Our arable customers and contractors can't find drivers for the autumn rush, so I want a driverless farm tractor on tracks, with no cab, for tillage and seeding. Plan on 40 a year. It replaces their 115 kW machines, so 115 kW installed, 13.5 km/h flat out, 25 kN of pull at the hitch at 8 km/h, and ten hours at full power between fills. Their first implement is a 3.5 m stubble cultivator with a seed hopper. It must lift 8,000 kg at the rear hooks and 3,000 kg at the front pins. Rear hitch is ISO 730 category 3 (36.6 mm lower pins, 1,020 mm apart), front is category 2 (28 mm pins, 870 mm apart). PTO is 100 kW at 1,000 rpm on the 35 mm, 21-spline ISO 500 stub. Add ISO 7241-A oil couplers and the ISO 11783 socket.

Ready to work, with any ballast it needs, keep it under 10.5 t and 45 kPa average on the soil with nothing on the rear. Leave 375 mm of clearance. Rows are 75 cm apart, so the tracks must stand 2.25 m or 3.0 m apart, centre to centre; people will change that in the yard a few times a season. For the low-loader it can't be wider than 3.0 m at its narrowest. It lives in mud and dust. Anyone standing beside it, or holding a radio button, must be able to stop it, and one failed part must not defeat a stop.

Aim for a build cost of about €190,000. We're a farm machinery shop, mostly plate and welding. Welding hours are our bottleneck, the lathe takes 1 m between centres, and there's no budget for press tools.

# The design

**What the soil and the hitch ask for**

I start with the ground. At the 10.5 t limit the tractor presses with 103 kN. Belts 610 wide on idlers 1,945 apart give 2 × 0.61 × 1.945 = 2.37 m², so 43 kPa. Belts of 450 would give 59 kPa and fail. In 75 cm rows a 610 belt leaves 70 mm on each side, so I go no wider.

Next, the 8 t at the rear hooks. With level links the hooks lie 1.25 m behind the rear idler, which makes 10.0 t·m of tipping moment. The bare tractor weighs about 7.8 t. If its centre of mass lies midway between the idlers, it resists with 7.8 × 0.97 = 7.6 t·m and tips. So it needs ballast in front, about 3.5 m ahead of the rear idler. At 1.4 t it would add 4.9 t·m and leave the front idlers (12.5 − 10.0) / 1.945 = 1.3 t, 14% of the tractor's weight, where 20% is usual. At 1.8 t it adds 6.3 t·m and leaves them 2.0 t, 21%. The cost aim decides its material. Concrete in a welded steel shell is bulky, but 1,520 kg of it costs a small fraction of the same mass in cast iron. Magnetite in place of gravel brings it to 3.25 t/m³; with gravel the same ballast would weigh only the 1.4 t. The ballast hangs on the front hitch and comes off with three pins.

**Power that reaches tracks which move sideways**

Ten hours at 115 kW is 1,150 kWh. At 150 Wh/kg a battery would weigh 7.7 t, which rules it out under a 10.5 t limit. A diesel at 210 g/kWh burns about 29 L/h. Two tanks of about 170 L, one in each side pod, last over 11 hours.

Mechanical drive would need shafts that telescope as the tracks move out. Hydrostatic drive needs only hoses, but I expect about 70% from engine to track, against 85% for electric. At 32.5 kN and 8 km/h (72 kW) that difference costs 18 kW of engine power. I choose a 4.1 L diesel with a generator on its flywheel housing, a 700 V link, a motor for each track and one for the PTO.

Each track motor gives 130 N·m through a bought 50:1 planetary hub. At the belt's cords that is 130 × 50 × 0.95 / 0.334 = 18.5 kN, or 37 kN for both. Rolling resistance at 8% of the weight takes 7.5 kN and leaves 29.5. Peak torque is 13.3 kN·m, within the hub's 18. One turn of the wheel moves 14 bars × 150 mm = 2.1 m of belt, so 107 rpm gives 3.75 m/s, or 13.5 km/h.

**The track unit**

An oval track would put the drive wheel down in the mud at an idler's place. I lift it to 1,021 mm above the ground, which makes the belt a triangle. The price is wrap: 87 degrees, so only three or four bars push lugs at once. The wheel is an open cage of 14 round bars between two cheeks, which lets mud fall through. Welded up, 80 wheels a year would need 2,240 bar joints from a shop short of welding hours, so it is sand-cast in ductile iron. Rollers and idlers are cast too, at 640 and 320 a year, with rubber cured onto their rims.

Rollers sit in pairs on bogies that swing 8 degrees each way. An 80 mm cylinder at 100 bar pushes the front idler with 50 kN. A check valve holds it under braking, and a 200 bar relief valve lets it recoil from a stone.

**Sliding the tracks out**

The slides travel 562.5 mm a side, from a gauge of 2,050 to 3,175. If left and right beams met end to end at the centre line when narrow, a beam's tail would lie 562 mm out at the widest, and only its outer bearing station, at 635, would still hold it. So I stagger the beams, two a side, and at the narrowest gauge each runs through the whole hull. Each bears at two stations 565 apart.

The worst case is 8 t behind at the widest gauge. The hull puts 71 kN on each side, up to about 0.9 m behind the middle of that side's beams. Half of it bends each beam by 35.5 kN × 0.95 m = 34 kN·m. The pitching couple adds 133 kN over an S-bend of 0.89 m, another 59 kN·m. A 160 mm square tube with a 16 mm wall has a section modulus of 371 cm³, so it sees about 250 MPa. A 10 mm wall would see about 340 MPa, and even the beams' S460 yields at only 1.35 times that.

Since people change the gauge only a few times a season, it has no drive. They jack up the hull and let it down on four stands, which carry it before anyone reaches under. A ring welded under each corner of the hull keeps the stand's stub from slipping. Then they slacken sixteen M20 clamp screws and shift the tracks. Bronze strips, nylon side pads and shims take up what sawn tube and welded sleeves leave.

**Lifting at both ends**

At the rear, 78.5 kN at the hooks asks up to 54 kN·m of the rockshaft, near level links. Two 110 mm cylinders at 185 bar give 79 there. At the top, where their lever is shortest, they give 59 against 45. The lower links are 40 mm plate, 138 deep at the lift rod, and see about 140 MPa. The rockshaft is 1,102 long, too long for our lathe, so it is bright bar, cut off and chamfered, with a cap and screw at each end.

In front, arms and tilt cylinders form a parallelogram, so the load stays upright. The ballast comes off the same pins before a load goes on. At the lowest point, 3 t and about 250 kg of linkage then ask 3.25 × 9.81 × 0.68 × cos 32° = 18 kN·m; two 80 mm cylinders, pulling, give 30.

**Plate, pods and wiring**

At 40 a year nearly everything structural is S355, with plate up to 25 mm laser-cut. The linkages' cheeks and lugs on the hull have tabs that stand in slots of the end plates, which saves jigs and setting time. With no press tools, the pods are folded from flat facets of 2 and 3 mm sheet. One rotomoulded tank fits both sides. The odd-shaped lamp pockets are sintered in nylon powder, which needs no mould.

Power, resolver and brake cables and two coolant hoses reach each motor in hanging loops that pay out as the gauge widens. A folded guard keeps them off the belt's edge.

Six stop buttons and a radio receiver act on two channels. Each of four supplies (700 V contactors with the engine's run signal, valves, and each track's two brakes) passes through two force-guided relays in series, so one welded contact cannot keep it alive. The brakes are applied by springs.

**Building and servicing it**

The hull is welded first. Each track unit is built on its own bench; its belt is pushed on from outside while the outer wheels and both front idler wheels are off. The units then slide into the hull. PTO drive, cooler, engine and electrics go in from above, then linkages, pods and roof. For service the top cover swings up 60 degrees over the engine's fillers, the air cleaner and the urea neck. The oil return filter hangs outside on the tail plate.

**Check against the brief**

Two changes called for here aren't in the model that follows, and hold up the release: the PTO's missing power, which waits for the buyer, and safety-rated detection behind.

- Mass: met, 9.6 t with ballast. Soil pressure: met, 40 kPa.
- Speed: met, 13.5 km/h. Pull: met by calculation, about 30 kN; grip in stubble is to be tested.
- Ten hours at full power: met, over 11.
- Installed power: met, 115 kW.
- PTO: missed. Motor and stub suit 100 kW, but after generator, converters, motor, gears and fan about 95 kW reaches the shaft, and less while driving. Will the buyer take that, or an engine of about 121 kW?
- Rear 8,000 kg: the cylinders lift it throughout. Stability depends on the real centre of mass, so the first machine must be weighed. The front idlers keep (13.9 − 10.0) / 1.945 = 2.0 t, 21% of the tractor's weight. At the widest gauge 250 MPa would leave S355 little for shocks, so the beams are of S460, which yields at 1.8 times that but welds more slowly. Their welds to the track sides see 59 / 0.371 = 160 MPa and need a fatigue sum, then a test with strain gauges.
- Front 3,000 kg: met for lifting force, at the lowest point too, with 18 kN·m asked of the 30. With level arms the pins lie 1.2 m ahead of the front idlers, so 3 t tips with 3.6 t·m against the bare tractor's 7.6.
- Hitches, PTO stub, couplers and socket: met, to the standards named, with lower pins of 36.6 mm 1,020 apart and of 28 mm 870 apart, and 21 splines on 35 mm.
- Clearance: met, with 420 under the hull, 405 under its stand seats and about 420 under the tensioner's sensor lead, which sags most at the narrowest gauge. With the arms 24 degrees up, the ballast's floor is at 435. Its tow pin is 140 long, enough for a jaw 112 high, and its tip hangs at 442; a pin of 230 would reach down to 352.
- Track centres of 2.25 and 3.0 m: met, within the slides' 2.05 to 3.175. Narrowest width: met, 2.77 m over the pods.
- Stopping: met by calculation but for the shared hubs, with two channels as far as the relays and two spring brakes of 150 N·m on each track. At 3.0 m centres the pods' four buttons lie at most 555 mm in from the belt's edge, within arm's reach. With a single brake a track, one failed brake would leave the other track to stop the tractor. One of 150 alone holds 150 × 50 / 0.334 = 22 kN at the belt, over the 19 kN that a track grips at 0.4 with nothing behind. With 8 t raised it grips 35, so the tractor would pull to one side and run 17.6 × 3.75² / (2 × 57) = 2.2 m; to be tested so, with one brake held off. Two of 300 would put 600 × 50 = 30 kN·m on the 18 kN·m hub. Both brakes act through one motor shaft and hub, and a break there defeats them; they put 15 kN·m on the hub, whose maker must confirm its life under such stops before release. The second brake is 55 mm long, and at a gauge of 1,900 only 20 mm would be left for it beside the hull, so the slides stop at 2,050, which leaves 95. The tractor has no contact bumper, so obstacle detection rests on lidar, radar and cameras. A bumper can't give enough: at a grip of 0.4 the tractor runs 3.75² / (2 × 0.4 × 9.81) = 1.8 m after the brakes bite. So the radars are safety-rated ones that see 9 m and stop it on both channels. They need 4.4 m, or 4.8 with 8 t behind and a brake failed: they sit 1.8 m behind the ballast's nose, and the tractor runs 0.8 m in the 0.2 s before the brakes bite. They only look ahead; when it backs, detection rests on the lidar and the rear camera. That stays open: it needs such radars facing back too, with a view past the implement. The relays' pins and ratings must be held against their data sheet before boards are ordered.
- Mud and dust: not shown. Wheel hubs have cassette seals and bogie pins dust seals, but clogging of the cooler behind its screen must be tested in stubble.
- Cost: not costed; parts and welding hours must be priced against the €190,000 before release. Concrete ballast, folded pods, the shared tank and the hand-set gauge serve it.

Two more weak spots: the drive wheel's inner cheek may keep a small shrinkage void, so I will section the first castings. Idler bearing life, about 7,000 h at rated pull, is an estimate still to be tested.

design.py (build123d, millimetres) builds the pieces and their assembly, and ends with product, the parts list, where each made piece names the folder of its shop programs. Its other words: bodies: what moves as one, the first standing still; joins: how the copies of a body hold; joints: a tree, each at 0 in the pose drawn; stops: copies that meet at the end of a range; loops: pins that close a linkage; couples: gears, screws, belts and cables; cables: drawn only; order: each copy with the way it comes from, and how far; show: about six seconds of the product at work; digs: goes into the ground; yearly: how many are made in a year; spec: the ratings, loads, sizes and flows of such a product; drives: what moves each axis; tools: tool points with their payload. Part 1 of 7:

FILE: design.py
"""AgBot: a driverless diesel-electric crawler tractor, with its front weight and a cultivator on the rear hitch.

The front is toward -y, the tractor's left toward +x, and y = 0 lies midway between the gauge slides.
Plates that stand lengthwise are drawn in (y, z), plates that stand across in (x, z).
"""

import math
from contextlib import contextmanager
from functools import cache

from build123d import *


def grid(xs, ys, *z):
    return [(x, y, *z) for x in xs for y in ys]


def both(size):
    return -size, size


def about(centre, spots):
    return [(centre[0] + x, centre[1] + y) for x, y, *_ in spots]


S355, S460, DC01, C45, CRMO, DUCTILE, ALUMINIUM = "structural steel S355", "structural steel S460", "steel DC01", "steel C45", "alloy steel 42CrMo4", "ductile iron", "aluminium 5052-H32"
BLACK, SLATE, OLIVE, WHITE, GREEN, STONE = "#1e2024 paint", "#55555a paint", "#67645a paint", "#dcdde4 paint", "#35b04a paint", "#8a887e paint"
RED, SILVER, IRON, MATT = "#d8381c paint", "#a9abad paint", "#3c4046 paint", "#25262b paint"
SIDES = {"left": 1, "right": -1}
UP, DOWN, FRONT, BACK = (0, 0, 1), (0, 0, -1), (0, -1, 0), (0, 1, 0)
CLEAR = {3: 3.4, 4: 4.5, 5: 5.5, 6: 6.6, 8: 9, 10: 11, 12: 13.5, 16: 17.5, 20: 22}  # clearance holes, ISO 273 medium
PITCH = {3: 0.5, 4: 0.7, 5: 0.8, 6: 1, 8: 1.25, 10: 1.5, 12: 1.75, 16: 2, 20: 2.5, 50: 2}
SLIP = 0.3  # play of a cut hole on what is welded or pinned in it

# Track units. Sizes across are measured outward from the middle of the belt.
GAUGE, GAUGE_MAX, LENGTH = 2050, 3175, 2695  # at the narrowest, the second brake stands 40 clear of the hull
GAUGE_SET = 2050  # the gauge at which the slides are clamped
TRACK_X, RUN_OUT, GAUGE_TRAVEL = GAUGE_SET / 2, (GAUGE_SET - GAUGE) / 2, (GAUGE_MAX - GAUGE) / 2
BELT_W, CARCASS, TREAD_H, TREAD_BARS, TREAD_SWEEP = 610, 30, 40, 38, 215
LUGS, LUG_PITCH, LUG_H, LUG_ROOT, LUG_TIP = 43, 150, 60, (160, 124), (140, 36)  # guide and drive lugs; a bar rolls in along their flanks of 33 degrees and clears the tips
CORD, DRUM_W, DRUM_T, DRUM_BARS, DRUM_BAR_D, CAGE_T = CARCASS / 2, 360, 18, 14, 40, 20  # the belt's cords, and the drive wheel's bars and cheeks
IDLER_R, ROLLER_R, DRIVE_R = 305, 155, round(DRUM_BARS * LUG_PITCH / math.tau - CORD, 1)
IDLER_Z, ROLLER_Z = TREAD_H + CARCASS + IDLER_R, TREAD_H + CARCASS + ROLLER_R
TRACK_MID = -140
FRONT_IDLER, REAR_IDLER = (TRACK_MID + y for y in both(LENGTH / 2 - IDLER_Z))
DRIVE = (520, 1021)
ROLLER_PITCH, ROLLERS_MID, BOGIE_SWING = 330, TRACK_MID + 20, 8
BOGIE_YS = (ROLLERS_MID - ROLLER_PITCH, ROLLERS_MID + ROLLER_PITCH)
RIM_IN, RIM_W, RIM_T, TYRE_T, DISC_T = 82, 208, 9, 12, 10
LIP_T, DRAFT, POCKET_DRAFT, CAST_R = 10, math.tan(math.radians(1)), math.tan(math.radians(2)), 6
# A cast wheel's boss, the outer face of its dished web at the boss and at the rim, and the web's thickness
ROLLER_WHEEL = dict(radius=ROLLER_R, boss=104, dish=(212, 198), web=12)
IDLER_WHEEL = dict(radius=IDLER_R, boss=136, dish=(216, 188), web=14)
SPOKES, SPOKE_W, SPOKE_RADII, SPOKE_R, SPOKE_RIB = 6, 62, (112, 246), 20, (16, 262, 216)  # an idler's spokes, their windows, and each rib's thickness and its height at boss and rim
BORE_RELIEF, CLAMP_HOLE, ROLLER_HOLES, IDLER_HOLES = 30, 9, (150, 4, 45), (194, SPOKES)  # a bore is 2 wider at its outer end; the holes by which a wheel is held for boring
# A wheel's bearing (ISO 355: 30211 and 30214), where its cup is seated, its housing, and its seal's bore
ROLLER_HUB = dict(bore=55, outside=100, wide=22.75, cone=21, cup=18, race=(41.2, 15), at=88, housing=130, waist=88, end=130, seal=70, shim=68)
IDLER_HUB = dict(bore=70, outside=125, wide=26.25, cone=24, cup=21, race=(51.6, 16), at=100, housing=155, waist=110, end=145, seal=90, shim=90)
HOUSING_D, IDLER_HOUSING_D, SEAL_W, DIRT_GAP = ROLLER_HUB["housing"], IDLER_HUB["housing"], 14, 1.5
HUB_END, CAP_D, IDLER_CAP_D, CAP_T = 272, 155, 175, 20
FRAME_GAP, FRAME_T, FRAME_NOSE, FRAME_TOP = 100, 15, -990, 480
FRAME_LOW = ROLLER_Z + HOUSING_D / 2 + ROLLER_PITCH / 2 * math.sin(math.radians(BOGIE_SWING))
BOGIE_T, BOGIE_BELLY, BOSS_D, TRACK_PIN_D = 25, 55, 76, 40
YOKE_LOW, YOKE_PLAY, YOKE_PIN, TENSION_BASE, TENSION_RANGE = 360, 1, (-760, 420), (-380, 420), (-40, 60)
YOKE_W, YOKE_TAIL, IDLER_WEB, TOE_SPOTS, TOE_PAD, TOE_BOSS = 90, -680, 105, [(-952, 420), (-750, 450)], (40, 14), (60, 15)
TENSION_PROUD, PORT_WINDOW, KEEPER_AT, KEEPER_HEAD = 2, 50, 30, 76
HOSE_ARM_Y, HOSE_CLAMP, HOSE_LANES = -530, (TRACK_X - 340, 720), {13: -14, 6: 14}  # where the tensioner's hose and sensor lead are held
TENSION = dict(bore=80, outer=95, ram=45, closed=340, neck=90, pin=TRACK_PIN_D, eye=40)
GUIDE_YS, GUIDE_T, GUIDE_END, ACCUMULATOR_Y = (-960, -700), 20, -620, -700
BEAM, BEAM_WALL, BEAM_R, BEAM_Z, BEAM_ENDS = 160, 16, 24, 580, (-615, 1275)  # the wall bears the full rear load at the widest gauge
BEAM_YS = {"left": (-350, 130), "right": (-130, 350)}  # staggered, so that each beam runs through the whole hull
STOP_X, BEAM_WINDOW = -590, BEAM + 2  # the stop screw on a beam; the windows take a tube at the upper limit of EN 10210
BEAM_COVER_X, BEAM_COVER_BOLTS = 1165, grid(both(36), [0])
OUTER_FRAME = [(-480, 490), (-480, 700), (-390, 780), (0, 780), (452, 674), (516, 480), (490, 440), (-133, 440), (-175, 490)]  # the plate over the beams' ends
OUTER_AT, OUTER_T, OUTER_FLANGE, OUTER_RIB = BEAM_ENDS[1] - GAUGE / 2, 6, 45, (-128, (450, 700), 36)  # its rib's place, ends and depth
MOTOR_PLATE_AT, MOTOR_PLATE_T, PILOT_PLAY = -240, 40, 0.05
SPINDLE_PCD, MOTOR_PCD, MOTOR_PILOT, WHEEL_PCD, WHEEL_BOLTS, REDUCER_D, REDUCER_END = 400, 320, 200, 335, 10, 270, 215
MOTOR_L, BRAKE_PCD, TRACK_RATIO, GEAR_YIELD = 215, 190, 50, 0.95
GUARD_FACE, GUARD_T, GUARD_R, GUARD_YS, GUARD_ZS, GUARD_SCREWS = TRACK_X - 322, 6, 10, (722, 776, 975), (700, 1150), grid([742], (DRIVE[1] - 45, DRIVE[1] + 45))  # the cable guard

# Hull
HULL_X, HULL_T, CLEARANCE, FLOOR_T, DECK_Z, DECK_T, BODY_X = 420, 12, 420, 8, 1220, 10, 630
HULL_FRONT, HULL_REAR, END_T, END_X, NOSE_TOP = -1310, 980, 20, 620, 960
SLEEVE_ENDS, SLEEVE_T, LID_T, LID_W, STOP_SLOT = (-435, GAUGE / 2 + MOTOR_PLATE_AT), 10, 20, 214, 40
STATIONS, COLLAR_AT, COLLAR_T, COLLAR_W, COLLAR_ZS = (70, 635), 50, 20, 260, (425, 758)  # a beam bears in its sleeve at two stations only
WEAR_L, WEAR_W, WEAR_T, WEAR_SCREWS, PACK_T = 100, 110, 10, both(30), 2
SIDE_PAD_D, SIDE_PAD_T, SIDE_PEG_D, SIDE_PLAY = 90, 5, 20, 2
SHOE_D, SHOE_T, SHOE_RECESS, SHOE_SEAT, SHOE_LIFT, CLAMP_ACROSS, PAD_W, PAD_T = 64, 12, 21, 3, 4, both(36), 130, 25
RIB_W, RIB_T, GUSSET, GUSSET_T = 120, 20, (190, 250), 15
STAND_SEAT, STAND_IN = (40, 110, 15), 40  # a stand's seat, and how far its middle lies from the hull's end
TAB_L, CHEEK_TAB, LUG_TAB = END_T - 4, (810, 100), 40  # cheeks and lugs stand in slots of the end plates: a tab's length, a cheek's height and width, a lug's width
SLEEVE_IN = BEAM / 2 + SIDE_PLAY + SIDE_PAD_T + PACK_T
LID_Z, SLEEVE_LOW = BEAM_Z + BEAM / 2 + WEAR_T + PACK_T, BEAM_Z - BEAM / 2 - SHOE_T - SHOE_LIFT - SLEEVE_T
BEARER_Z, BEARER_T, BEARER_IN = LID_Z + LID_T, 15, 270
BED_Z = BEARER_Z + BEARER_T

# Hood
HOOD_FRONT, HOOD_REAR, HOOD_TOP, WALL_T, HEAD_T, BEARER_PLATE_T, SKIN, PANEL = -1045, 1000, 1775, 8, 6, 12, 2, 3
HEADER_BOLTS = [(x, 1722) for x in (-468, -234, 0, 234, 468)] + grid(both(550), (1722, 1755))
TAIL_BOLTS = [(x, 1722) for x in (-468, 0, 468)]
ROOF_LIP, LIP_ROOM = 1696, 2
COWL_X, COWL_FLANGE = 455, 45
COWL = [(HOOD_FRONT - 5, 1688), (-1468, 1634), (-1550, 1290), (-1700, 1235), (-1700, 990), (HULL_FRONT - END_T - 5, 990)]
COWL_BOLTS = grid(both(COWL_X + 28), (1290, 1620))
TOP_X, TOP_YS, TOP_Z, STRIP_L, STRIP_Z = 508, (-914, 90), 1865, 320, 1842
STRIP_XS, STRIP_YS, STRIP_LEAD = both(230), (-620, -170), 5
COVER_BOLTS = grid(both(458), [TOP_YS[0]], 1834)
COVER_RIM, COVER_SWING, HINGE_X, STRUT_X, STRUT_FOOT, STRUT_HEAD, LATCH_Y = 80, 60, 330, 470, (-385, 1797), (-85, 1843), -780
MAST_W, MAST_FOOT, MAST_HEAD, MAST_TOP, POST_FOOT, POST_HEAD, POST_TOP, FOOT_T = 104, (-390, -265), (-635, -535), 2165, (-215, -115), (-420, -330), 2148, 8
MAST_BOLTS, LIDAR_Y, MAST_EYE_AT = grid(both(78), (-380, -120)), -595, (-562, 2130)
INTAKE_AT, INTAKE_D, INTAKE_WALL, INTAKE_STUB, MODEM_AERIAL = (-555, 1630), 101.6, 3.2, 45, (300, 500)
PANEL_BOLTS = [*grid((100, 530, 960), [1745]), (100, 1400), *grid((530, 960), [1260])]  # none lies beside the belt's edge

# Pods: corners of the inner face of the left one
POD_X, POD_TOP, POD_SLOPE = BODY_X + PANEL, 1798, 0.385
POD_NOSE, POD_HIP, POD_BROW, POD_CHIN, POD_RIDGE = (880, -1642, 1110), (1385, -1290, 1198), (960, -1449, 1662), (810, -1573, 838), (996, -1036, POD_TOP)
POD_TEMPLE, POD_JAW_X, POD_TAIL = (1305, 1733), 1340, ((40, 1500), (-50, 1750))
POD_BOLTS = [*grid([-1005], (1300, 1500, 1700)), *grid([-290], (1420, 1700))]
ROOF_BOLTS, LEDGE_W, LEDGE_DROP, LEDGE_SCREWS_AT, FOAM_T, FOAM_W = grid([POD_X + 26], (-960, -690, -420, -150)), 46, 4, 28, 6, 12
LEDGES = {"inner": ("brow", "wall", 1), "front": ("brow", "front", 2), "cheek": ("corner", "cheek", 2), "side": ("eave", "side", 3), "eave": ("eave", "tail", 1), "tail": ("top", "tail", 1)}  # roof facet, wall and screws of each ledge
EYE_WINDOW = [(700, 1468), (900, 1468), (922, 1615), (690, 1615)]  # the recesses and their lamps, as seen from the front
BROW_WINDOW = [(975, 1502), (1238, 1530), (1222, 1662), (992, 1620)]
CHEEK_WINDOW = [(1062, 1462), (1035, 1322), (1228, 1345), (1243, 1490)]
EYE_BACK, LAMPS, LAMP_D, CUP_T, CUP_LIP = -1380, [(1172, -1222, 1590), (1165, -1262, 1418)], 96, 3, 12
MASK_LOW, MASK_HIGH, MASK_ENDS, MASK_EDGE = 1440, 1535, (668, -1010), [(1010, 1452), (1020, 1305), (1245, 1332), (1268, 1512)]
KEYPAD, BUTTONS = [(1262, 1185), (1296, 1424), (1345, 1432), (1372, 1205)], [(1322, 1375), (1325, 1318), (1329, 1252)]
VENTS = [(130, 34, [(-1080, 1395), (-1090, 1330), (-540, 1450)]), (130, 18, [(-220, 1675), (-220, 1635), (-220, 1595)])]
SIDE_SEAM, BROW_PLUG, PLUG_D = (-350, 1490, 110), (790, 1709), 32
HATCH = [(945, 1132), (1245, 1184), (1245, 1300), (960, 1285)]
HATCH_WAY, HATCH_BOLTS = [(1015, 1163), (1187, 1193), (1187, 1273), (1025, 1257)], [(975, 1205), (1225, 1240)]
GNSS, AERIAL, FILLER = (905, -600), (726, -836), (POD_X + 255, -870)
DISTRIBUTOR_AT, POD_UNIT_AT, POD_STOP = (950, -1270), (1040, -380), (1250, 1620)
TANK_XS, TANK_YS, TANK_TOP, TANK_WALL, TANK_R, NECK_D, STRAP_Z, STRAP_W, STRAP_SEAT = (POD_X + 9, POD_X + 501), (-1150, -500), 1720, 6, 40, 60, 1560, 80, 8
TANK_RIB_L, TANK_RIB_T, TANK_RIB_H, TANK_STOP_H, TANK_PAD_T, TANK_RECESS = 698, 8, 45, 110, 12, (40, 15)

# Front linkage: arms and upper cylinders make a parallelogram with the carrier
FRONT_X, ARM_PIVOT, ARM_L, ARM_ANGLE, FRONT_RANGE = 570, (-1430, 560), 680, 24, (-2, 56)
CARRIER_EYE, CARRIER_TUBE, CARRIER_BAR, CARRIER_BEAM = (-50, 510), (-62, 592), (-38, 430), (-105, 20)
OUTER_UPRIGHT = [(-42, -50, 40), (52, -50, 42), (20, 400, 150), (-6, 556, 34), (-92, 556, 34), (-126, 385, 60)]
INNER_UPRIGHT = [(52, -50, 44), (40, 130, 200), (4, 380, 200), (-4, 648, 52), (-122, 648, 52), (-110, 515, 90), (-134, 385, 90), (-108, 190, 120), (-174, 80, 50), (-174, -50, 50)]
UPRIGHT_WEB, UPRIGHT_WEB_T, UPRIGHT_HOLES, TUBE_COLLAR, CARRIER_GUSSET = [(-94, 462), (-110, 385), (-53, 90)], 8, [(-55, 370), (-8, 100)], (104, 15), (75, 110)
OUTLET_X, OUTLET_ZS, OUTLET_THREAD, OUTLET_T, OUTLET_W, PIN_HANDLE = 92, (494, 536), 22, 5, 76, (14, 135, 18)  # the top pin's handle: thickness, length and lean
ARM_TUBE, ARM_TUBE_D, ARM_HORN, LIFT_X, LIFT_BASE = (535, 0), 100, (530, 98), 400, (-1390, 905)
SMALL_PIN, BIG_PIN, TUBE_WALL, BAR_WALL, ROCK_WALL = 30, 40, 12.5, 8, 10
FRONT_LIFT = dict(bore=80, outer=92, ram=40, closed=468, neck=50, pin=SMALL_PIN, eye=32)
FRONT_TILT = dict(bore=63, outer=78, ram=35, closed=625, neck=225, pin=SMALL_PIN, eye=32)
CAT2_X, CAT2_LOWER, CAT2_UPPER, CAT2_PIN, CAT2_TOP_PIN = 435, (-198, -15), (-180, 595), 28, 25.4  # ISO 730, category 2
CAT2_BALL = dict(bore=28.7, wide=45, ball=56, eye=34, thick=25)
CAT2_TOP_BALL = dict(bore=25.7, wide=51, ball=50, eye=36, thick=26, reach=CARRIER_TUBE[0] - CAT2_UPPER[0] - 35, root=46, tall=56)
WEIGHT_ZS, WEIGHT_T, BACK_T, WEIGHT_NOSE, WEIGHT_R, WEIGHT_BACK = (440, 965), 5, 10, -3080, 820, -2305
WEIGHT_FLANK, WEIGHT_BOW = [(660, -2600), (750, -2490), (750, -2345), (715, WEIGHT_BACK)], 555
TOWER_X, TOWER_FRONT, LUG_T, JAW_ZS, JAW_PIN_Y, HANDLE, LIFTING_EYE_Y = 35, -2560, 12, (470, 570), -3140, (570, -2380), -2800
ARM_VENT_D, JAW_X, JAW_SIDE_L, LID_HOLES = 50, 125, 28, grid(both(500), [-2820])

# Rear linkage
REAR_X, LINK_PIVOT, LINK_L, LINK_ANGLE, LINK_EYE = 510, (1130, 540), 950, 30, (520, 0)  # ISO 730, category 3: 1020 between the links
ROCK, ROCK_D, ROCK_BOSS, ROCK_TUBE_D, ROCK_ARM, ROCK_HORN, ROCK_ANGLE, REAR_RANGE = (1090, 1330), 60, 76, 114, 380, (230, -25), 38, (-66, 0)
REAR_BASE, TOP_LINK_PIVOT, CAT3_PIN, CAT3_TOP_PIN, CAT3_MAST = (1130, 670), (1075, 1120), 36.6, 31.75, (-70, 685)
REAR_LIFT = dict(bore=110, outer=126, ram=50, closed=545, neck=160, pin=BIG_PIN, eye=45)
LIFT_ROD_D, FORK_REACH, PTO_Z, PTO_END = 42, 105, 750, 450  # ISO 730: the level links end 650 behind the PTO's stub
PIVOT_BALL = dict(bore=40.1, wide=40, ball=62, eye=48, thick=26, reach=125, root=40, tall=92)
CAT3_BALL = dict(bore=37.4, wide=45, ball=64, eye=48, thick=32, reach=110, root=40, tall=92)  # ISO 730, category 3
CAT3_TOP_BALL = dict(bore=32, wide=51, ball=60)  # ISO 730, category 3
CAT3_GAP, CAT3_TOP_GAP = CAT3_BALL["wide"] + 2, CAT3_TOP_BALL["wide"] + 2
STAY_X, STAY_REACH, STAY_EYE_T = 300, 740, 25
LINK_TOOLING = grid((250, 650), [0])  # two holes on a lower link's neutral line hold it while its seat is bored

# Under the hood
CRANK, MOUNT_H = (-250, 960), 63
ENGINE_FEET = grid(both(330), (-640, 270))  # two on the engine and two on the generator, 455 either side of the centre of mass
COOLER_YS, COOLER_X, FAN_Z = (HULL_FRONT + SKIN, HULL_FRONT + SKIN + 120), 380, 1260
SHELF_X, SHELF_YS, SHELF_T = 605, (105, 975), 8
SHELF_Z = DECK_Z + DECK_T + SHELF_T


# ---------------------------------------------------------------- Ways of drawing

PIECES = {}
ON_BASE = (Align.CENTER, Align.CENTER, Align.MIN)


def title(make):
    return make.__name__.removeprefix("make_").replace("_", " ").capitalize()


def made(material, finish):
    """Lists the piece that the function builds as one that the shop makes."""
    def listed(make):
        PIECES[title(make)] = {"folder": make.__name__.removeprefix("make_"), "material": material, "finish": finish}
        return cache(make)
    return listed


def bought(name, kg, finish, material="steel", **more):
    """Lists the piece that the function builds as one that is bought."""
    def listed(make):
        PIECES[title(make)] = {"bought": name, "grams": round(kg * 1000, 1), "finish": finish, "material": material, **more}
        return cache(make)
    return listed


def tapped(d, depth, spots, into):
    """The tapped holes of a bought unit."""
    return [{"male": False, "d": d, "pitch": PITCH[d], "from": list(p), "to": list(Vector(p) + Vector(into) * depth)} for p in spots]


def stud(d, length):
    return [{"male": True, "d": d, "pitch": PITCH.get(d, 1.5), "from": [0, 0, 0], "to": [0, 0, -length]}]


def polar(radius, angle, about=(0, 0)):
    return about[0] + radius * math.cos(math.radians(angle)), about[1] + radius * math.sin(math.radians(angle))


def circle_of(diameter, count, start=0):
    return [polar(diameter / 2, start + 360 * k / count) for k in range(count)]


def turned_by(point, angle, about=(0, 0)):
    """Where a point of a link lies once the link is turned by angle and set on its pivot."""
    return polar(math.hypot(*point), angle + math.degrees(math.atan2(point[1], point[0])), about)


def bearing_of(a, b):
    return math.degrees(math.atan2(b[1] - a[1], b[0] - a[0]))


def outline(points, radius=0, plane=Plane.XY):
    """A polygon whose corners are rounded by radius, or by a point's own third number."""
    if sum(a[0] * b[1] - a[1] * b[0] for a, b in zip(points, [*points[1:], points[0]])) < 0:
        points = points[::-1]
    with BuildSketch(plane) as sketch:
        Polygon(*[p[:2] for p in points], align=None)
        for x, y, *own in points:
            if r := own[0] if own else radius:
                fillet(sketch.vertices().sort_by_distance((x, y, 0))[0], r)
    return sketch.sketch


def section(points):
    """Half the section of a round piece, as (radius, height), to revolve about Z."""
    return outline(points, plane=Plane.XZ)


def tube(d, wall, length):
    return section([(d / 2 - wall, -length / 2), (d / 2, -length / 2), (d / 2, length / 2), (d / 2 - wall, length / 2)])


def tangents(circles):
    """The straight runs of a band laid anticlockwise round the circles (x, y, radius): each run's start, end and outward angle."""
    runs = []
    for a, b in zip(circles, [*circles[1:], circles[0]]):
        out = bearing_of(a, b) - math.degrees(math.acos((a[2] - b[2]) / math.dist(a[:2], b[:2])))
        runs.append((polar(a[2], out, a), polar(b[2], out, b), out))
    return runs


def wrapped(circles, plane=Plane.XY):
    """The face inside such a band."""
    runs = tangents(circles)
    with BuildSketch(plane) as sketch:
        with BuildLine():
            for (start, end, out), (onward, _, next_out), circle in zip(runs, [*runs[1:], runs[0]], [*circles[1:], circles[0]]):
                Line(start, end)
                ThreePointArc(end, polar(circle[2], out + (next_out - out) % 360 / 2, circle), onward)
        make_face()
    return sketch.sketch


def holes(d, spots, plane=Plane.XY):
    with BuildSketch(plane) as sketch:
        with Locations(*[p[:2] for p in spots]):
            Circle(d / 2)
    return sketch.sketch


def windows(width, height, radius, spots, plane=Plane.XY, angle=0):
    with BuildSketch(plane) as sketch:
        with Locations(*spots):
            RectangleRounded(width, height, radius, rotation=angle)
    return sketch.sketch


def block(xs, ys, zs, radius=0):
    """A box between limits, with all its edges rounded."""
    box = Solid.make_box(*(abs(b - a) for a, b in (xs, ys, zs)), Plane((min(xs), min(ys), min(zs))))
    return box.fillet(radius, box.edges()) if radius else box


def rod(d, start, end):
    way = Vector(end) - Vector(start)
    return Solid.make_cylinder(d / 2, way.length, Plane(start, z_dir=way))


def bores(d, depth, spots, into):
    return [rod(d, p, Vector(p) + Vector(into) * depth) for p in spots]


def normal_of(points):
    return sum((a.cross(b) for a, b in zip(points, [*points[1:], points[0]])), Vector()).normalized()


def clipped(points, origin, keep):
    """What is left of a flat polygon on the side of a plane that keep points to."""
    left = []
    for a, b in zip(points, [*points[1:], points[0]]):
        da, db = (a - origin).dot(keep), (b - origin).dot(keep)
        if da > -1e-6:
            left.append(a)
        if min(da, db) < -1e-6 and max(da, db) > 1e-6:
            left.append(a + (b - a) * (da / (da - db)))
    return left


def folded(facets, t, radius, seam=0.8):
    """Sheet folded along the edges that its facets share. Each facet is folded from the first earlier one that it meets, and
    stands off the others by an open seam. The metal lies on the side from which the first facet runs anticlockwise."""
    facets = [[Vector(p) for p in facet] for facet in facets]
    cut, folds = {}, {}
    for k, facet in enumerate(facets):
        cut[k] = list(facet)
        for j, other in enumerate(facets[:k]):
            meets = lambda p, q: any((p - v).length < 0.01 and (q - u).length < 0.01 for u, v in zip(facet, [*facet[1:], facet[0]]))
            for a, b in zip(other, [*other[1:], other[0]]):
                if meets(b, a):
                    facet.reverse()
                    cut[k].reverse()
                if meets(a, b):
                    along, n0, n1 = (b - a).normalized(), normal_of(other), normal_of(facet)
                    angle, ridge = n0.get_angle(n1), n0.cross(n1).dot(along) > 0
                    back = seam if k in folds else (radius + t * (not ridge)) * math.tan(math.radians(angle / 2))
                    in0, in1 = n0.cross(along), along.cross(n1)
                    cut[j], cut[k] = clipped(cut[j], a + in0 * back, in0), clipped(cut[k], a + in1 * back, in1)
                    folds.setdefault(k, (j, a + in0 * back, a + in1 * back, along, n0, angle, ridge))
    solids = [Solid.extrude(Face(Wire.make_polygon(cut[k])), normal_of(facet) * t) for k, facet in enumerate(facets)]
    for k, (j, start, end, along, n, angle, ridge) in folds.items():
        spans = [[(p - line).dot(along) for p in cut[i] if (p - line).cross(along).length < 1e-4] for i, line in ((j, start), (k, end))]
        a, b = start + along * max(map(min, spans)), start + along * min(map(max, spans))
        axis = Axis(start - n * radius, along) if ridge else Axis(start + n * (radius + t), -along)
        solids.append(Solid.revolve(Face(Wire.make_polygon([a, b, b + n * t, a + n * t])), angle, axis))
    return solids[0].fuse(*solids[1:], tol=1e-4).clean()


def bent(points, zs, t, radius):
    """A strip bent along a line of points in XY, between two heights. The metal lies to the right of the line."""
    return folded([[(*a, zs[0]), (*b, zs[0]), (*b, zs[1]), (*a, zs[1])] for a, b in zip(points, points[1:])], t, radius)


# ---------------------------------------------------------------- Standard parts

HEX = {6: (10, 4), 8: (13, 5.3), 10: (16, 6.4), 12: (18, 7.5), 16: (24, 10), 20: (30, 12.5)}  # across flats, head
CAP = {3: 5.5, 4: 7, 5: 8.5, 6: 10, 8: 13, 10: 16, 12: 18, 16: 24, 20: 30}
BUTTON = {5: (9.5, 2.75), 6: (10.5, 3.3), 8: (14, 4.4), 10: (17.5, 5.5)}
WASHER, SMALL_WASHER = (8.4, 24, 2), (6.4, 12, 1.6)
LOCK_WASHER = (17, 25.4, 3.4)
NUT = {8: (6.8, 9.2), 12: (10.8, 14.4)}  # ISO 7040: the hexagon, and over the nylon insert
CIRCLIP = {30: (1.5, 28.6, 1.6), 40: (1.75, 37.5, 1.85)}  # DIN 471: thickness, groove diameter and width
BUSH = {40: 44, 60: 65}
BUSH_L, BUSH_PLAY, PRESS = 40, 0.06, 0.08


@cache
def make_hex_bolt(d, length):
    flats, head = HEX[d]
    with BuildPart() as bolt:
        with BuildSketch():
            RegularPolygon(flats / 2, 6, major_radius=False)
        extrude(amount=head)
        add(rod(d, (0, 0, 0), (0, 0, -length)))
    return bolt.part


@cache
def make_cap_screw(d, length):
    with BuildPart() as screw:
        revolve(section([(0, -length), (d / 2, -length), (d / 2, 0), (CAP[d] / 2, 0), (CAP[d] / 2, d), (0, d)]), Axis.Z)
        with BuildSketch(Plane.XY.offset(d)):
            RegularPolygon(0.45 * d, 6)
        extrude(amount=-d / 2, mode=Mode.SUBTRACT)
    return screw.part


@cache
def make_button_screw(d, length):
    across, head = BUTTON[d]
    with BuildPart() as screw:
        revolve(section([(0, -length), (d / 2, -length), (d / 2, 0), (across / 2, 0), (across / 2, head / 5), (0.4 * across, 0.65 * head), (0.22 * across, head), (0, head)]), Axis.Z)
        with BuildSketch(Plane.XY.offset(head)):
            RegularPolygon(0.34 * d, 6)
        extrude(amount=-head / 2, mode=Mode.SUBTRACT)
    return screw.part


def hexagon_on(d):
    with BuildSketch() as sketch:
        RegularPolygon(HEX[d][0] / 2, 6, major_radius=False)
        Circle(d / 2, mode=Mode.SUBTRACT)
    return sketch.sketch


@cache
def make_nut(d):
    (thick, tall), crown = NUT[d], 0.45 * HEX[d][0]
    with BuildPart() as nut:
        extrude(hexagon_on(d), thick)
        revolve(section([(d / 2, thick), (crown, thick), (0.9 * crown, tall), (d / 2, tall)]), Axis.Z)
    return nut.part


@cache
def make_lock_nut(d):
    """ISO 4035: it locks a clamp screw of the gauge, or a toe screw."""
    with BuildPart() as nut:
        extrude(hexagon_on(d), d / 2)
    return nut.part


def flat_ring(bore, outside, thick):
    with BuildPart() as ring:
        Cylinder(outside / 2, thick, align=ON_BASE)
        Cylinder(bore / 2, thick, align=ON_BASE, mode=Mode.SUBTRACT)
    return ring.part


@bought("large washer 8.4 x 24 x 2", 0.006, "zinc steel")
def make_washer():
    return flat_ring(*WASHER)


def make_washer_m6():
    return flat_ring(*SMALL_WASHER)


@bought("wedge-lock washer pair M16, 17 x 25.4 x 3.4", 0.007, "zinc steel")
def make_lock_washer():
    return flat_ring(*LOCK_WASHER)


def rubber_eye(hole, t, bore):
    """A grommet for a hole in a wall that runs from z = 0 to t."""
    r, lip = hole / 2, hole / 2 + 3
    with BuildPart() as grommet:
        revolve(section([(bore / 2, -3), (lip, -3), (lip, 0), (r, 0), (r, t), (lip, t), (lip, t + 3), (bore / 2, t + 3)]), Axis.Z)
    return grommet.part


@cache
def make_clinch_nut():
    with BuildPart() as nut:
        revolve(section([(3, -0.9), (4.35, -0.9), (4.35, 0), (5.5, 0), (5.5, 4), (3, 4)]), Axis.Z)
    return nut.part


@cache
def make_circlip(d):
    thick, groove, _ = CIRCLIP[d]
    with BuildPart() as clip:
        with BuildSketch():
            Circle(groove / 2 + 4)
            Circle(groove / 2, mode=Mode.SUBTRACT)
            Rectangle(1, d, align=(Align.CENTER, Align.MAX), mode=Mode.SUBTRACT)
        extrude(amount=thick)
    return clip.part


@cache
def make_bush(d):
    with BuildPart() as bush:
        Cylinder((BUSH[d] + PRESS) / 2, BUSH_L)
        Cylinder((d + BUSH_PLAY) / 2, BUSH_L, mode=Mode.SUBTRACT)
        add(rod(4, (0, 0, 0), (0, d, 0)), mode=Mode.SUBTRACT)
    return bush.part


PIN_HEAD, PIN_PLAY, PIN_FLOAT, PIN_SHIM, PIN_TIP = 6, 0.05, 4, 3.5, 6  # pins are f7; a groove lies so far beyond the cheeks, whatever they measure
NIPPLE_D, NIPPLE_PITCH, NIPPLE_TAP, GREASE_WAY, GREASE_HOLE = 8, 1, 10, 7, 3


def headed_pin(d, grip, head):
    """A pivot pin of quenched and tempered bar that hangs from its head at z = 0, with a circlip groove beyond its grip, and a grease way from its head to its middle."""
    r, (_, groove, wide), seat = (d - PIN_PLAY) / 2, CIRCLIP[d], -grip - PIN_FLOAT
    tip, thread, foot = seat - wide - PIN_TIP, PIN_HEAD - NIPPLE_TAP, -grip / 2 - GREASE_HOLE
    with BuildPart() as pin:
        revolve(section([(0, tip), (r - 1, tip), (r, tip + 2), (r, seat - wide), (groove / 2, seat - wide), (groove / 2, seat), (r, seat), (r, 0), (head / 2, 0), (head / 2, PIN_HEAD - 1), (head / 2 - 1, PIN_HEAD),
                         (NIPPLE_D / 2, PIN_HEAD), (NIPPLE_D / 2, thread), (GREASE_WAY / 2, thread), (GREASE_WAY / 2, foot), (0, foot)]), Axis.Z)
        add(rod(GREASE_HOLE, (0, 0, -grip / 2), (0, d, -grip / 2)), mode=Mode.SUBTRACT)
    return pin.part


@cache
def make_pin_shim(d):
    """A pack of DIN 988 rings, picked so that the pin has half a millimetre of end float."""
    return flat_ring(d + 0.2, {30: 42, 40: 50}[d], PIN_SHIM)


GREASE_NIPPLE_DEEP = 5.5  # length of the thread
GREASE_NIPPLE_AF = 9  # hexagon, across flats
GREASE_NIPPLE_BODY = 3  # height of the hexagon
GREASE_NIPPLE_ANGLE = 0  # the head's lean from the thread's axis
GREASE_NIPPLE_Z = 3  # height at which the head's axis leaves the thread's
GREASE_NIPPLE_OUT = 0  # along the head's axis to its foot
GREASE_NIPPLE_HEAD = 6.5  # diameter of the head's bead, which the coupler grips


@bought("grease nipple M8x1, DIN 71412 A, straight", 0.0044, "zinc steel", "zinc steel", threads=[{"male": True, "d": NIPPLE_D, "pitch": NIPPLE_PITCH, "from": [0, 0, -GREASE_NIPPLE_DEEP], "to": [0, 0, 0]}])
def make_grease_nipple():
    lean = math.radians(GREASE_NIPPLE_ANGLE)
    along = (math.sin(lean), 0, math.cos(lean))
    with BuildPart() as nipple:
        Cylinder(NIPPLE_D / 2, GREASE_NIPPLE_DEEP, align=(Align.CENTER, Align.CENTER, Align.MAX))
        chamfer(nipple.edges().group_by(Axis.Z)[0], 0.6)
        with BuildSketch():
            RegularPolygon(GREASE_NIPPLE_AF / 2, 6, major_radius=False, rotation=30)  # a flat faces +x
        extrude(amount=GREASE_NIPPLE_BODY)
        with BuildSketch(Plane(origin=(0, 0, GREASE_NIPPLE_Z), x_dir=(along[2], 0, -along[0]), z_dir=(0, -1, 0))):  # half the head
            f = GREASE_NIPPLE_OUT
            Polygon((0, 0), (3, 0), (3, f), (2.45, f + 1.4), (2.45, f + 2.8), (GREASE_NIPPLE_HEAD / 2, f + 3.8), (GREASE_NIPPLE_HEAD / 2, f + 4.9), (1.6, f + 7.5), (0, f + 7.5), align=None)
        revolve(axis=Axis((0, 0, GREASE_NIPPLE_Z), along))
        with Locations(Plane(origin=(0, 0, GREASE_NIPPLE_Z), x_dir=(along[2], 0, -along[0]), z_dir=along).offset(GREASE_NIPPLE_OUT + 7.5)):
            Cylinder(1, 1, mode=Mode.SUBTRACT)
            with Locations((0, 0, -0.9)):
                Sphere(0.9)  # the ball that closes it
        with Locations((0, 0, -GREASE_NIPPLE_DEEP)):
            Cylinder(1.25, GREASE_NIPPLE_DEEP + GREASE_NIPPLE_Z, align=(Align.CENTER, Align.CENTER, Align.MIN), mode=Mode.SUBTRACT)
    return nipple.part


LINCH_D, LINCH_L, LINCH_HEAD, LINCH_RING, LINCH_WIRE, LINCH_AT, LINCH_TIP = 11, 45, (15, 11), 51, 4, 7.8, 17
LINCH = "linch pin 11 x 45 with spring ring, DIN 11023"


def hitch_pin(d, grip, head=PIN_HEAD):
    """A pin that hangs from its head at z = 0, with a hole along X for a linch pin beyond its grip."""
    r, hole = (d - PIN_PLAY) / 2, -grip - LINCH_AT
    with BuildPart() as pin:
        revolve(section([(0, hole - LINCH_TIP), (r - 2, hole - LINCH_TIP), (r, hole - LINCH_TIP + 4), (r, 0), (r + 6, 0), (r + 6, head, 2), (0, head)]), Axis.Z)
        add(rod(LINCH_D + 0.5, (-d, 0, hole), (d, 0, hole)), mode=Mode.SUBTRACT)
    return pin.part


@bought(LINCH, 0.04, "zinc steel")
def make_linch_pin():
    r, (across, tall) = LINCH_D / 2, LINCH_HEAD
    with BuildPart() as pin:
        revolve(section([(0, -LINCH_L), (r - 2.75, -LINCH_L), (r, 6.6 - LINCH_L), (r, 0), (across / 2, 0), (across / 2, tall, 3.75), (0, tall)]), Axis.Z)
    return pin.part


@bought(LINCH, 0.014, "zinc steel", "spring steel")
def make_linch_ring():
    """Snapped shut round the end of the hitch pin. It lies against the head; its ends, which turn in the head, are left out"""
    with BuildPart() as ring:
        Torus((LINCH_RING - LINCH_WIRE) / 2, LINCH_WIRE / 2)
    return ring.part


EYE_W, FORK_GAP, FORK_T = 40, 42, 20  # every link is 40 wide, and lies between cheeks of 20
GRIP, EYE_PLAY = FORK_GAP + 2 * FORK_T, 0.1
CHEEK_X, LEAD_IN = (FORK_GAP + FORK_T) / 2, 1
CAT3_GRIP, CAT3_TOP_GRIP, TOP_LUG_X = CAT3_GAP + 2 * FORK_T, CAT3_TOP_GAP + 2 * FORK_T, (CAT3_TOP_GAP + FORK_T) / 2


def ports_of(outer, closed, neck, eye, proud=10, **_):
    """Where a barrel's two ports lie along it, and how far they stand out."""
    return (eye + 34, closed - neck - 40), outer / 2 + proud


def barrel(bore, outer, ram, closed, neck, pin, eye, wide=EYE_W, proud=10):
    """The barrel of a welded cylinder along X, with its base eye on the origin."""
    start, end, (ports, high) = eye + 10, closed - neck, ports_of(outer, closed, neck, eye, proud)
    with BuildPart() as part:
        extrude(outline([(-eye, -eye, eye - 1), (start, -eye), (start, eye), (-eye, eye, eye - 1)]), wide / 2, both=True)
        add(rod(outer, (start, 0, 0), (end, 0, 0)))
        add(bores(28, high, grid(ports, [0], 0), UP))
        add([rod(bore, (start + 12, 0, 0), (end - 28, 0, 0)), rod(ram + 0.1, (start + 12, 0, 0), (end, 0, 0))], mode=Mode.SUBTRACT)
        Cylinder((pin + EYE_PLAY) / 2, wide, mode=Mode.SUBTRACT)
    return part.part


def ram_of(bore, outer, ram, closed, neck, pin, eye, wide=EYE_W, fork=0, play=EYE_PLAY):
    """Its rod and piston, with the eye or fork on the origin."""
    piston, wide, root = eye + 23 - closed, GRIP if fork else wide, fork + 22 if fork else eye + 6
    with BuildPart() as part:
        extrude(outline([(eye, -eye, eye - 1), (-root, -eye, 8), (-root, eye, 8), (eye, eye, eye - 1)]), wide / 2, both=True)
        if fork:
            add(block((-fork, eye), both(eye), both(FORK_GAP / 2)), mode=Mode.SUBTRACT)
        add([rod(ram, (-root, 0, 0), (piston, 0, 0)), rod(bore - 0.1, (piston, 0, 0), (piston + 25, 0, 0))])
        Cylinder((pin + play) / 2, wide, mode=Mode.SUBTRACT)
    return part.part


# ---------------------------------------------------------------- Track units

BELT_WHEELS = [(FRONT_IDLER, IDLER_Z, IDLER_R), (REAR_IDLER, IDLER_Z, IDLER_R), (*DRIVE, DRIVE_R)]


@cache
def belt_legs():
    """The runs and wraps of the belt, starting where it leaves the drive wheel: length along the cords, start on the inner face, outward angle, wheel."""
    runs, legs = tangents(BELT_WHEELS), []
    for k in (2, 0, 1):
        (start, end, out), wheel = runs[k], BELT_WHEELS[(k + 1) % 3]
        legs += [(math.dist(start, end), start, out, None), (math.radians((runs[(k + 1) % 3][2] - out) % 360) * (wheel[2] + CORD), end, out, wheel)]
    return legs


BELT_LENGTH = sum(leg[0] for leg in belt_legs())


def on_belt(along, out, across):
    """The point so far along the belt's cords, so far out from its inner face and so far across it."""
    along %= BELT_LENGTH
    for length, start, angle, wheel in belt_legs():
        if along <= length + 1e-6:
            spot = polar(wheel[2] + out, angle + math.degrees(along / (wheel[2] + CORD)), wheel) if wheel else polar(out, angle, polar(along, angle + 90, start))
            return (*spot, across)
        along -= length


@bought("rubber track 610 x 150 x 43, steel cords, chevron bars", 290, "#26272a rubber", "rubber")
def make_belt():
    bars, lugs = [], []
    for k in range(TREAD_BARS):
        for s in (1, -1):
            apex, ribs = BELT_LENGTH * (k + (s > 0) / 2) / TREAD_BARS, []
            for share in (0, 0.33, 0.66, 1):
                mid, across = apex - share * TREAD_SWEEP, s * (8 + share * (BELT_W / 2 - 10))
                ribs.append(Wire.make_polygon([on_belt(mid + a, out, across) for a, out in ((-42, CARCASS - 10), (42, CARCASS - 10), (22, CARCASS + TREAD_H), (-22, CARCASS + TREAD_H))]))
            bars.append(Solid.make_loft(ribs, ruled=True))
    for k in range(LUGS):
        root = Vector(on_belt(BELT_LENGTH * k / LUGS, 8, 0))
        inward = Plane(root, x_dir=UP, z_dir=Vector(on_belt(BELT_LENGTH * k / LUGS, 0, 0)) - root)
        lugs.append(Solid.make_loft([Wire.make_rect(*LUG_ROOT, inward), Wire.make_rect(*LUG_TIP, inward.offset(LUG_H + 8))], ruled=True))
    with BuildPart() as belt:
        extrude(wrapped([(y, z, r + CARCASS) for y, z, r in BELT_WHEELS]), BELT_W / 2, both=True)
        extrude(wrapped(BELT_WHEELS), BELT_W / 2, both=True, mode=Mode.SUBTRACT)
        add(bars + lugs)
    return belt.part


WINDOW_Z = BEAM_Z + (BEAM_WINDOW - BEAM - SLIP) / 2


def beam_windows(ys):
    """The beams lie on the sills of these windows, and are welded in on a jig that holds them parallel within 1."""
    return windows(BEAM_WINDOW, BEAM_WINDOW, BEAM_R, [(y, WINDOW_Z) for y in ys])


ALL_BEAM_YS = sorted(BEAM_YS["left"] + BEAM_YS["right"])
BEAM_HEAD = BEAM_Z + BEAM / 2 + 26
TRACK_PINS, TENSION_PORT = [TENSION_BASE, *grid(BOGIE_YS, [ROLLER_Z])], (TENSION_BASE[0] - ports_of(**TENSION)[0][0], TENSION_BASE[1])


def track_side(hand):
    """Its back falls away behind the last beam, 30 clear of the drive wheel. A socket reaches the tension cylinder's port through a hole."""
    first, last, tail = ALL_BEAM_YS[0] - BEAM / 2 - 35, ALL_BEAM_YS[-1] + BEAM / 2 - 12, IDLER_WEB
    lugs = [p for y in BOGIE_YS for p in ((y - 85, FRAME_LOW, 15), (y - 45, ROLLER_Z - 52, 40), (y + 45, ROLLER_Z - 52, 40), (y + 85, FRAME_LOW, 15))]
    with BuildPart() as plate:
        with BuildSketch():
            add(outline([(FRAME_NOSE, FRAME_LOW), *lugs, (REAR_IDLER - 250, FRAME_LOW, 60), (REAR_IDLER + tail, IDLER_Z - tail - 10, 85), (REAR_IDLER + tail, IDLER_Z + tail, 85),
                         (last, BEAM_HEAD, 50), (first, BEAM_HEAD, 25), (first, FRAME_TOP + 20, 15), (FRAME_NOSE, FRAME_TOP + 20)], 10))
            add(beam_windows(BEAM_YS[hand]), mode=Mode.SUBTRACT)
            add([holes(IDLER_HOUSING_D + SLIP, [(REAR_IDLER, IDLER_Z)]), holes(TOE_PAD[0] + SLIP, TOE_SPOTS), holes(PORT_WINDOW, [TENSION_PORT])], mode=Mode.SUBTRACT)
            add([holes(TRACK_PIN_D, TRACK_PINS), holes(8, about((0, KEEPER_AT), TRACK_PINS))], mode=Mode.SUBTRACT)
        extrude(amount=FRAME_T / 2, both=True)
    return plate.part


@made(S355, BLACK)
def make_left_track_side():
    return track_side("left")


@made(S355, BLACK)
def make_right_track_side():
    return track_side("right")


@made(S355, BLACK)
def make_toe_boss():
    """Its screw sets a pad against the yoke. Four of them steer the front idler, by up to 2 degrees each way, until the belt runs true"""
    return flat_ring(16, *TOE_BOSS)


@made("phosphor bronze", "bronze")
def make_toe_pad():
    """It lies in a hole of the track side, and the yoke slides on it"""
    with BuildPart() as pad:
        Cylinder(TOE_PAD[0] / 2, TOE_PAD[1], align=ON_BASE)
        chamfer(pad.edges().filter_by(GeomType.CIRCLE), 1)
    return pad.part


@made(S355, BLACK)
def make_hose_arm():
    """Holds the tensioner's lines high and close to the hull, so that their loop keeps 250 of slack at the widest gauge"""
    (x, z), root, top = HOSE_CLAMP, TRACK_X - FRAME_GAP / 2 - FRAME_T, FRAME_TOP + GUIDE_T
    with BuildPart() as arm:
        with BuildSketch():
            add(outline([(root, top - 75), (root, top), (x + 25, z + 35, 20), (x - 25, z + 35, 10), (x - 25, z - 35, 10)]))
            add(holes(6, [HOSE_CLAMP]), mode=Mode.SUBTRACT)
        extrude(amount=DISC_T / 2, both=True)
    return arm.part


HOSE_CLAMP_H = 30


@bought("twin hose clamp DIN 3015-3 for 13 and 6 mm, with cover plate", 0.05, "black plastic", "PA6")
def make_hose_clamp():
    with BuildPart() as clamp:
        extrude(windows(30, 53, 4, [(0, 0)]), HOSE_CLAMP_H)
        add([rod(d, (-15, up, HOSE_CLAMP_H / 2), (15, up, HOSE_CLAMP_H / 2)) for d, up in HOSE_LANES.items()] + bores(CLEAR[6], HOSE_CLAMP_H, [(0, 0, 0)], UP), mode=Mode.SUBTRACT)
    return clamp.part


@made(S355, BLACK)
def make_top_guide():
    """Roofs the yoke's way, and carries the accumulator"""
    with BuildPart() as plate:
        extrude(outline(grid([-FRAME_GAP / 2], (FRAME_NOSE + 10, GUIDE_END)) + grid([FRAME_GAP / 2], (GUIDE_END, FRAME_NOSE + 10))), GUIDE_T)
        extrude(holes(20, [(0, ACCUMULATOR_Y)]), GUIDE_T, mode=Mode.SUBTRACT)
    return plate.part


@made(S355, BLACK)
def make_bottom_guide():
    with BuildPart() as plate:
        add(block(both(FRAME_GAP / 2), GUIDE_YS, (0, FRAME_T)))
    return plate.part


@made(S355, BLACK)
def make_motor_plate():
    """One bore centres both the reducer and the motor"""
    front, rear = ALL_BEAM_YS[2:]
    with BuildPart() as plate:
        with BuildSketch():
            add(wrapped([(front - 85, BEAM_Z - 85, 30), (rear + 95, BEAM_Z - 85, 30), *[(*p, 24) for p in GUARD_SCREWS], (*DRIVE, SPINDLE_PCD / 2 + 35), (front - 85, BEAM_Z + 95, 30)]))
            add([beam_windows((front, rear)), holes(12, GUARD_SCREWS)], mode=Mode.SUBTRACT)
            with Locations(DRIVE):
                Circle((MOTOR_PILOT + PILOT_PLAY) / 2, mode=Mode.SUBTRACT)
                with PolarLocations(SPINDLE_PCD / 2, 8, 22.5):
                    Circle(CLEAR[16] / 2, mode=Mode.SUBTRACT)
                with PolarLocations(MOTOR_PCD / 2, 4, 45):
                    Circle(12 / 2, mode=Mode.SUBTRACT)
        extrude(amount=MOTOR_PLATE_T / 2, both=True)
    return plate.part


def beam_section(plane=Plane.XY):
    with BuildSketch(plane) as sketch:
        RectangleRounded(BEAM, BEAM, BEAM_R)
        RectangleRounded(BEAM - 2 * BEAM_WALL, BEAM - 2 * BEAM_WALL, BEAM_R - BEAM_WALL, mode=Mode.SUBTRACT)
    return sketch.sketch

BEAM_HOLES = [(20, (STOP_X, 0)), (25, (BEAM_COVER_X, 0)), *[(12, p) for p in about((BEAM_COVER_X, 0), BEAM_COVER_BOLTS)]]


@made(S460, BLACK)
def make_slide_beam():
    with BuildPart() as beam:
        extrude(beam_section(Plane.YZ.offset(BEAM_ENDS[0])), BEAM_ENDS[1] - BEAM_ENDS[0])
        add([rod(d, (*p, 0), (*p, BEAM / 2)) for d, p in BEAM_HOLES], mode=Mode.SUBTRACT)
    return beam.part


@made(S355, "zinc steel")
def make_beam_cover():
    """Closes the hole through which the beam is waxed inside."""
    with BuildPart() as cover:
        extrude(windows(110, 100, 6, [(0, 0)]), DISC_T)
        extrude(holes(CLEAR[12], BEAM_COVER_BOLTS), DISC_T, mode=Mode.SUBTRACT)
    return cover.part


@made(S355, BLACK)
def make_beam_plug():
    """Closes the tail of a beam or of the drive stay"""
    inside = BEAM - 2 * BEAM_WALL - SLIP
    with BuildPart() as plug:
        extrude(windows(inside, inside, BEAM_R - BEAM_WALL, [(0, 0)]), DISC_T / 2, both=True)
    return plug.part


STAY_END = MOTOR_PLATE_AT - 12


@made(S355, BLACK)
def make_drive_stay():
    """Ties the motor plate to the inner track side, beside the rear slide beam"""
    with BuildPart() as stay:
        extrude(beam_section(Plane.YZ.offset(STAY_END)), -FRAME_GAP / 2 - FRAME_T - STAY_END)
    return stay.part


def outer_frame(s):
    """Closes both slide beams and ties their ends together. Its flanged back slopes down to the rear idler, and keeps clods from it."""
    face = [(0, *p) for p in OUTER_FRAME[::-1]]
    flanges = [[(0, *a), (0, *b), (-OUTER_FLANGE, *b), (-OUTER_FLANGE, *a)] for a, b in zip(OUTER_FRAME[1:5], OUTER_FRAME[2:6])]
    with BuildPart() as frame:
        add(folded([face, *flanges], OUTER_T, 1.5 * OUTER_T, seam=OUTER_T + 1))
    return handed(frame.part, s)


@made(S355, BLACK)
def make_left_outer_frame():
    return outer_frame(1)


@made(S355, BLACK)
def make_right_outer_frame():
    return outer_frame(-1)


@made(S355, BLACK)
def make_frame_rib():
    """Stiffens the outer frame between the beams."""
    _, (low, high), deep = OUTER_RIB
    with BuildPart() as rib:
        extrude(outline([(0, low), (deep, low, 6), (deep, high - deep, 10), (deep / 3, high, 4), (0, high)]), DISC_T / 2, both=True)
    return rib.part


@made(S355, BLACK)
def make_bogie_beam():
    """It straddles its axle housings, so that its belly stays 40 over the lugs where the belt bows up between the rollers."""
    axles = grid(both(ROLLER_PITCH / 2), [0])
    with BuildPart() as plate:
        with BuildSketch():
            SlotCenterToCenter(ROLLER_PITCH, HOUSING_D + 44)
            split(bisect_by=Plane((0, -BOGIE_BELLY, 0), z_dir=(0, 1, 0)))
            add(holes(HOUSING_D + SLIP, axles), mode=Mode.SUBTRACT)
            with Locations(*[(x, -BOGIE_BELLY) for x, _ in axles]):
                Rectangle(90, BOGIE_BELLY, mode=Mode.SUBTRACT)
            Circle((BOSS_D + SLIP) / 2, mode=Mode.SUBTRACT)
        extrude(amount=BOGIE_T / 2, both=True)
    return plate.part


THRUST_WASHER, THRUST_SEAT, PIN_SEAL = (42, 66, 1.5), (66.2, 1), (50, 4)
BOSS_END = FRAME_GAP / 2 - THRUST_WASHER[2] - 0.5


@made(S355, BLACK)
def make_bogie_boss():
    """Grease enters between its two bushes, and leaves under the seals' lips and across the thrust washers, which lie in a recess at each end (ISO 6525)."""
    r, seal, step = BUSH[TRACK_PIN_D] / 2, PIN_SEAL[0] / 2, BOSS_END - PIN_SEAL[1]
    recess, rim = THRUST_SEAT[0] / 2, BOSS_END + THRUST_SEAT[1]
    half = [(r, step - 1), (r + 1, step), (seal, step), (seal, BOSS_END - 0.5), (seal + 0.5, BOSS_END), (recess, BOSS_END), (recess, rim), (BOSS_D / 2 - 1, rim), (BOSS_D / 2, rim - 1)]
    with BuildPart() as boss:
        revolve(section(half + [(x, -z) for x, z in half[::-1]]), Axis.Z)
    return boss.part


@bought("pin dust seal 40 x 50 x 4, steel case, polyurethane lip", 0.008, "black rubber", "rubber")
def make_pin_seal():
    r, (outside, wide) = (TRACK_PIN_D - PIN_PLAY) / 2, PIN_SEAL
    with BuildPart() as seal:
        revolve(section([(r + 1, 0), (outside / 2, 0), (outside / 2, wide), (r, wide), (r, wide - 1)]), Axis.Z)
    return seal.part


@bought("thrust washer ISO 6525, 42 x 66 x 1.5, bronze with grease pockets", 0.026, "bronze", "phosphor bronze")
def make_thrust_washer():
    return flat_ring(*THRUST_WASHER)


@made(S355, BLACK)
def make_yoke_plate():
    """Drawn about the idler's axle; its tail slides between the guides and the toe pads."""
    pin, low, top = (YOKE_PIN[0] - FRONT_IDLER, YOKE_PIN[1] - IDLER_Z), YOKE_LOW - IDLER_Z, FRAME_TOP - IDLER_Z - YOKE_PLAY
    web, tail = IDLER_WEB, YOKE_TAIL - FRONT_IDLER
    with BuildPart() as plate:
        with BuildSketch():
            add(outline([(-web, -web, 95), (web, -web, 70), (web, low, 8), (tail, low), (tail, top), (-web, top, 95)], 10))
            Circle((IDLER_HOUSING_D + SLIP) / 2, mode=Mode.SUBTRACT)
            add(holes(TRACK_PIN_D, [pin]), mode=Mode.SUBTRACT)
        extrude(amount=FORK_T / 2, both=True)
    return plate.part


@made(CRMO, "blackened steel")
def make_yoke_pin():
    """Pressed through both yoke plates and the ball in the tension rod's eye, and shut in by the track sides."""
    r = (TRACK_PIN_D + 0.04) / 2
    with BuildPart() as pin:
        Cylinder(r, YOKE_W - 2)
        chamfer(pin.edges().filter_by(GeomType.CIRCLE), 1)
    return pin.part


TRACK_GRIP = FRAME_GAP + 2 * FRAME_T


@made(CRMO, "zinc steel")
def make_track_pin():
    """A screw through its head keeps it from turning in the track sides."""
    with BuildPart() as pin:
        add(headed_pin(TRACK_PIN_D, TRACK_GRIP, KEEPER_HEAD))
        extrude(holes(CLEAR[8], [(0, KEEPER_AT)]), PIN_HEAD, mode=Mode.SUBTRACT)
    return pin.part


def housing_of(outside, at, housing, waist, end, **_):
    r, seat = housing / 2, (outside - PRESS) / 2
    half = [(waist / 2, at), (seat, at), (seat, end - 1), (seat + 1, end), (r - 1, end), (r, end - 1)]
    with BuildPart() as part:
        revolve(section(half + [(x, -z) for x, z in half[::-1]]), Axis.Z)
    return part.part


@made(S355, BLACK)
def make_axle_housing():
    return housing_of(**ROLLER_HUB)


@made(S355, BLACK)
def make_idler_housing():
    return housing_of(**IDLER_HUB)


SHIM_T, CAP_SPIGOT, CAP_SEAT, SPACER_PLAY, SPACER_WALL = 0.5, 10, 6, 1, 7
AXLE_END, AXLE_TAP, SEAT_FIT, WHEEL_PLAY = HUB_END - CAP_SPIGOT - 1, 40, 0.01, 0.04


def cone_faces(at, wide, cone, **_):
    """How far from the middle a bearing's inner ring begins and ends."""
    return at + wide - cone, at + wide


@bought("shim DIN 988, 55 x 68, 0.1 to 1 thick", 0.005, "ground steel")
def make_bearing_shim():
    """Chosen so that the pair of bearings has 0.05 of end float."""
    return flat_ring(ROLLER_HUB["bore"] + 0.2, ROLLER_HUB["shim"], SHIM_T)


@bought("shim DIN 988, 70 x 90, 0.1 to 1 thick", 0.01, "ground steel")
def make_idler_shim():
    return flat_ring(IDLER_HUB["bore"] + 0.2, IDLER_HUB["shim"], SHIM_T)


def spacer_of(hub):
    """A length of tube between the inner rings, so that the axle needs no shoulder."""
    with BuildPart() as spacer:
        revolve(tube(hub["bore"] + SPACER_PLAY + 2 * SPACER_WALL, SPACER_WALL, 2 * cone_faces(**hub)[0] - SHIM_T), Axis.Z)
    return spacer.part


@made(S355, "oiled steel")
def make_bearing_spacer():
    return spacer_of(ROLLER_HUB)


@made(S355, "oiled steel")
def make_idler_spacer():
    return spacer_of(IDLER_HUB)


def axle_of(hub):
    """Quenched and tempered bar, ground to k6 under the bearings and to a slip fit under the wheels. The caps' screws draw hubs, inner rings and spacer together."""
    seat, wheel, step = (hub["bore"] + SEAT_FIT) / 2, (hub["bore"] - WHEEL_PLAY) / 2, cone_faces(**hub)[1] - 1
    half = [(seat, step), (wheel, step), (wheel, AXLE_END - 1), (wheel - 1, AXLE_END), (8, AXLE_END), (8, AXLE_END - AXLE_TAP), (0, AXLE_END - AXLE_TAP)]
    with BuildPart() as axle:
        revolve(section(half + [(x, -z) for x, z in half[::-1]]), Axis.Z)
    return axle.part


@made(CRMO, "oiled steel")
def make_axle():
    return axle_of(ROLLER_HUB)


@made(CRMO, "oiled steel")
def make_idler_axle():
    """At rated pull each wheel bends it by 115 MPa, with no shoulder to start a crack."""
    return axle_of(IDLER_HUB)


TAPER = "wheel bearing, taper rollers, 55 x 100 x 22.75 (ISO 355 3DB055), greased"
IDLER_TAPER = "wheel bearing, taper rollers, 70 x 125 x 26.25 (ISO 355 3EB070), greased"


def raceway(race, z):
    return race[0] + z * math.tan(math.radians(race[1]))


def outer_ring(outside, cup, race, **_):
    r = outside / 2
    with BuildPart() as ring:
        revolve(section([(raceway(race, 0), 0), (r - 1.5, 0), (r, 1.5), (r, cup), (raceway(race, cup), cup)]), Axis.Z)
    return ring.part


def inner_ring(bore, wide, cone, cup, race, **_):
    r, face = bore / 2, wide - cone
    with BuildPart() as ring:
        revolve(section([(r + 1, face), (r + 8, face), (raceway(race, 4) - 0.04, 4), (raceway(race, cup) - 0.04, cup), (r + 12, wide), (r + 2, wide), (r, wide - 2), (r, face + 1)]), Axis.Z)
    return ring.part


@bought(TAPER, 0.231, "ground steel", "bearing steel 100Cr6")
def make_bearing_outer_ring():
    return outer_ring(**ROLLER_HUB)


@bought(TAPER, 0.469, "ground steel", "bearing steel 100Cr6")
def make_bearing_inner_ring():
    return inner_ring(**ROLLER_HUB)


@bought(IDLER_TAPER, 0.412, "ground steel", "bearing steel 100Cr6")
def make_idler_outer_ring():
    return outer_ring(**IDLER_HUB)


@bought(IDLER_TAPER, 0.838, "ground steel", "bearing steel 100Cr6")
def make_idler_inner_ring():
    return inner_ring(**IDLER_HUB)
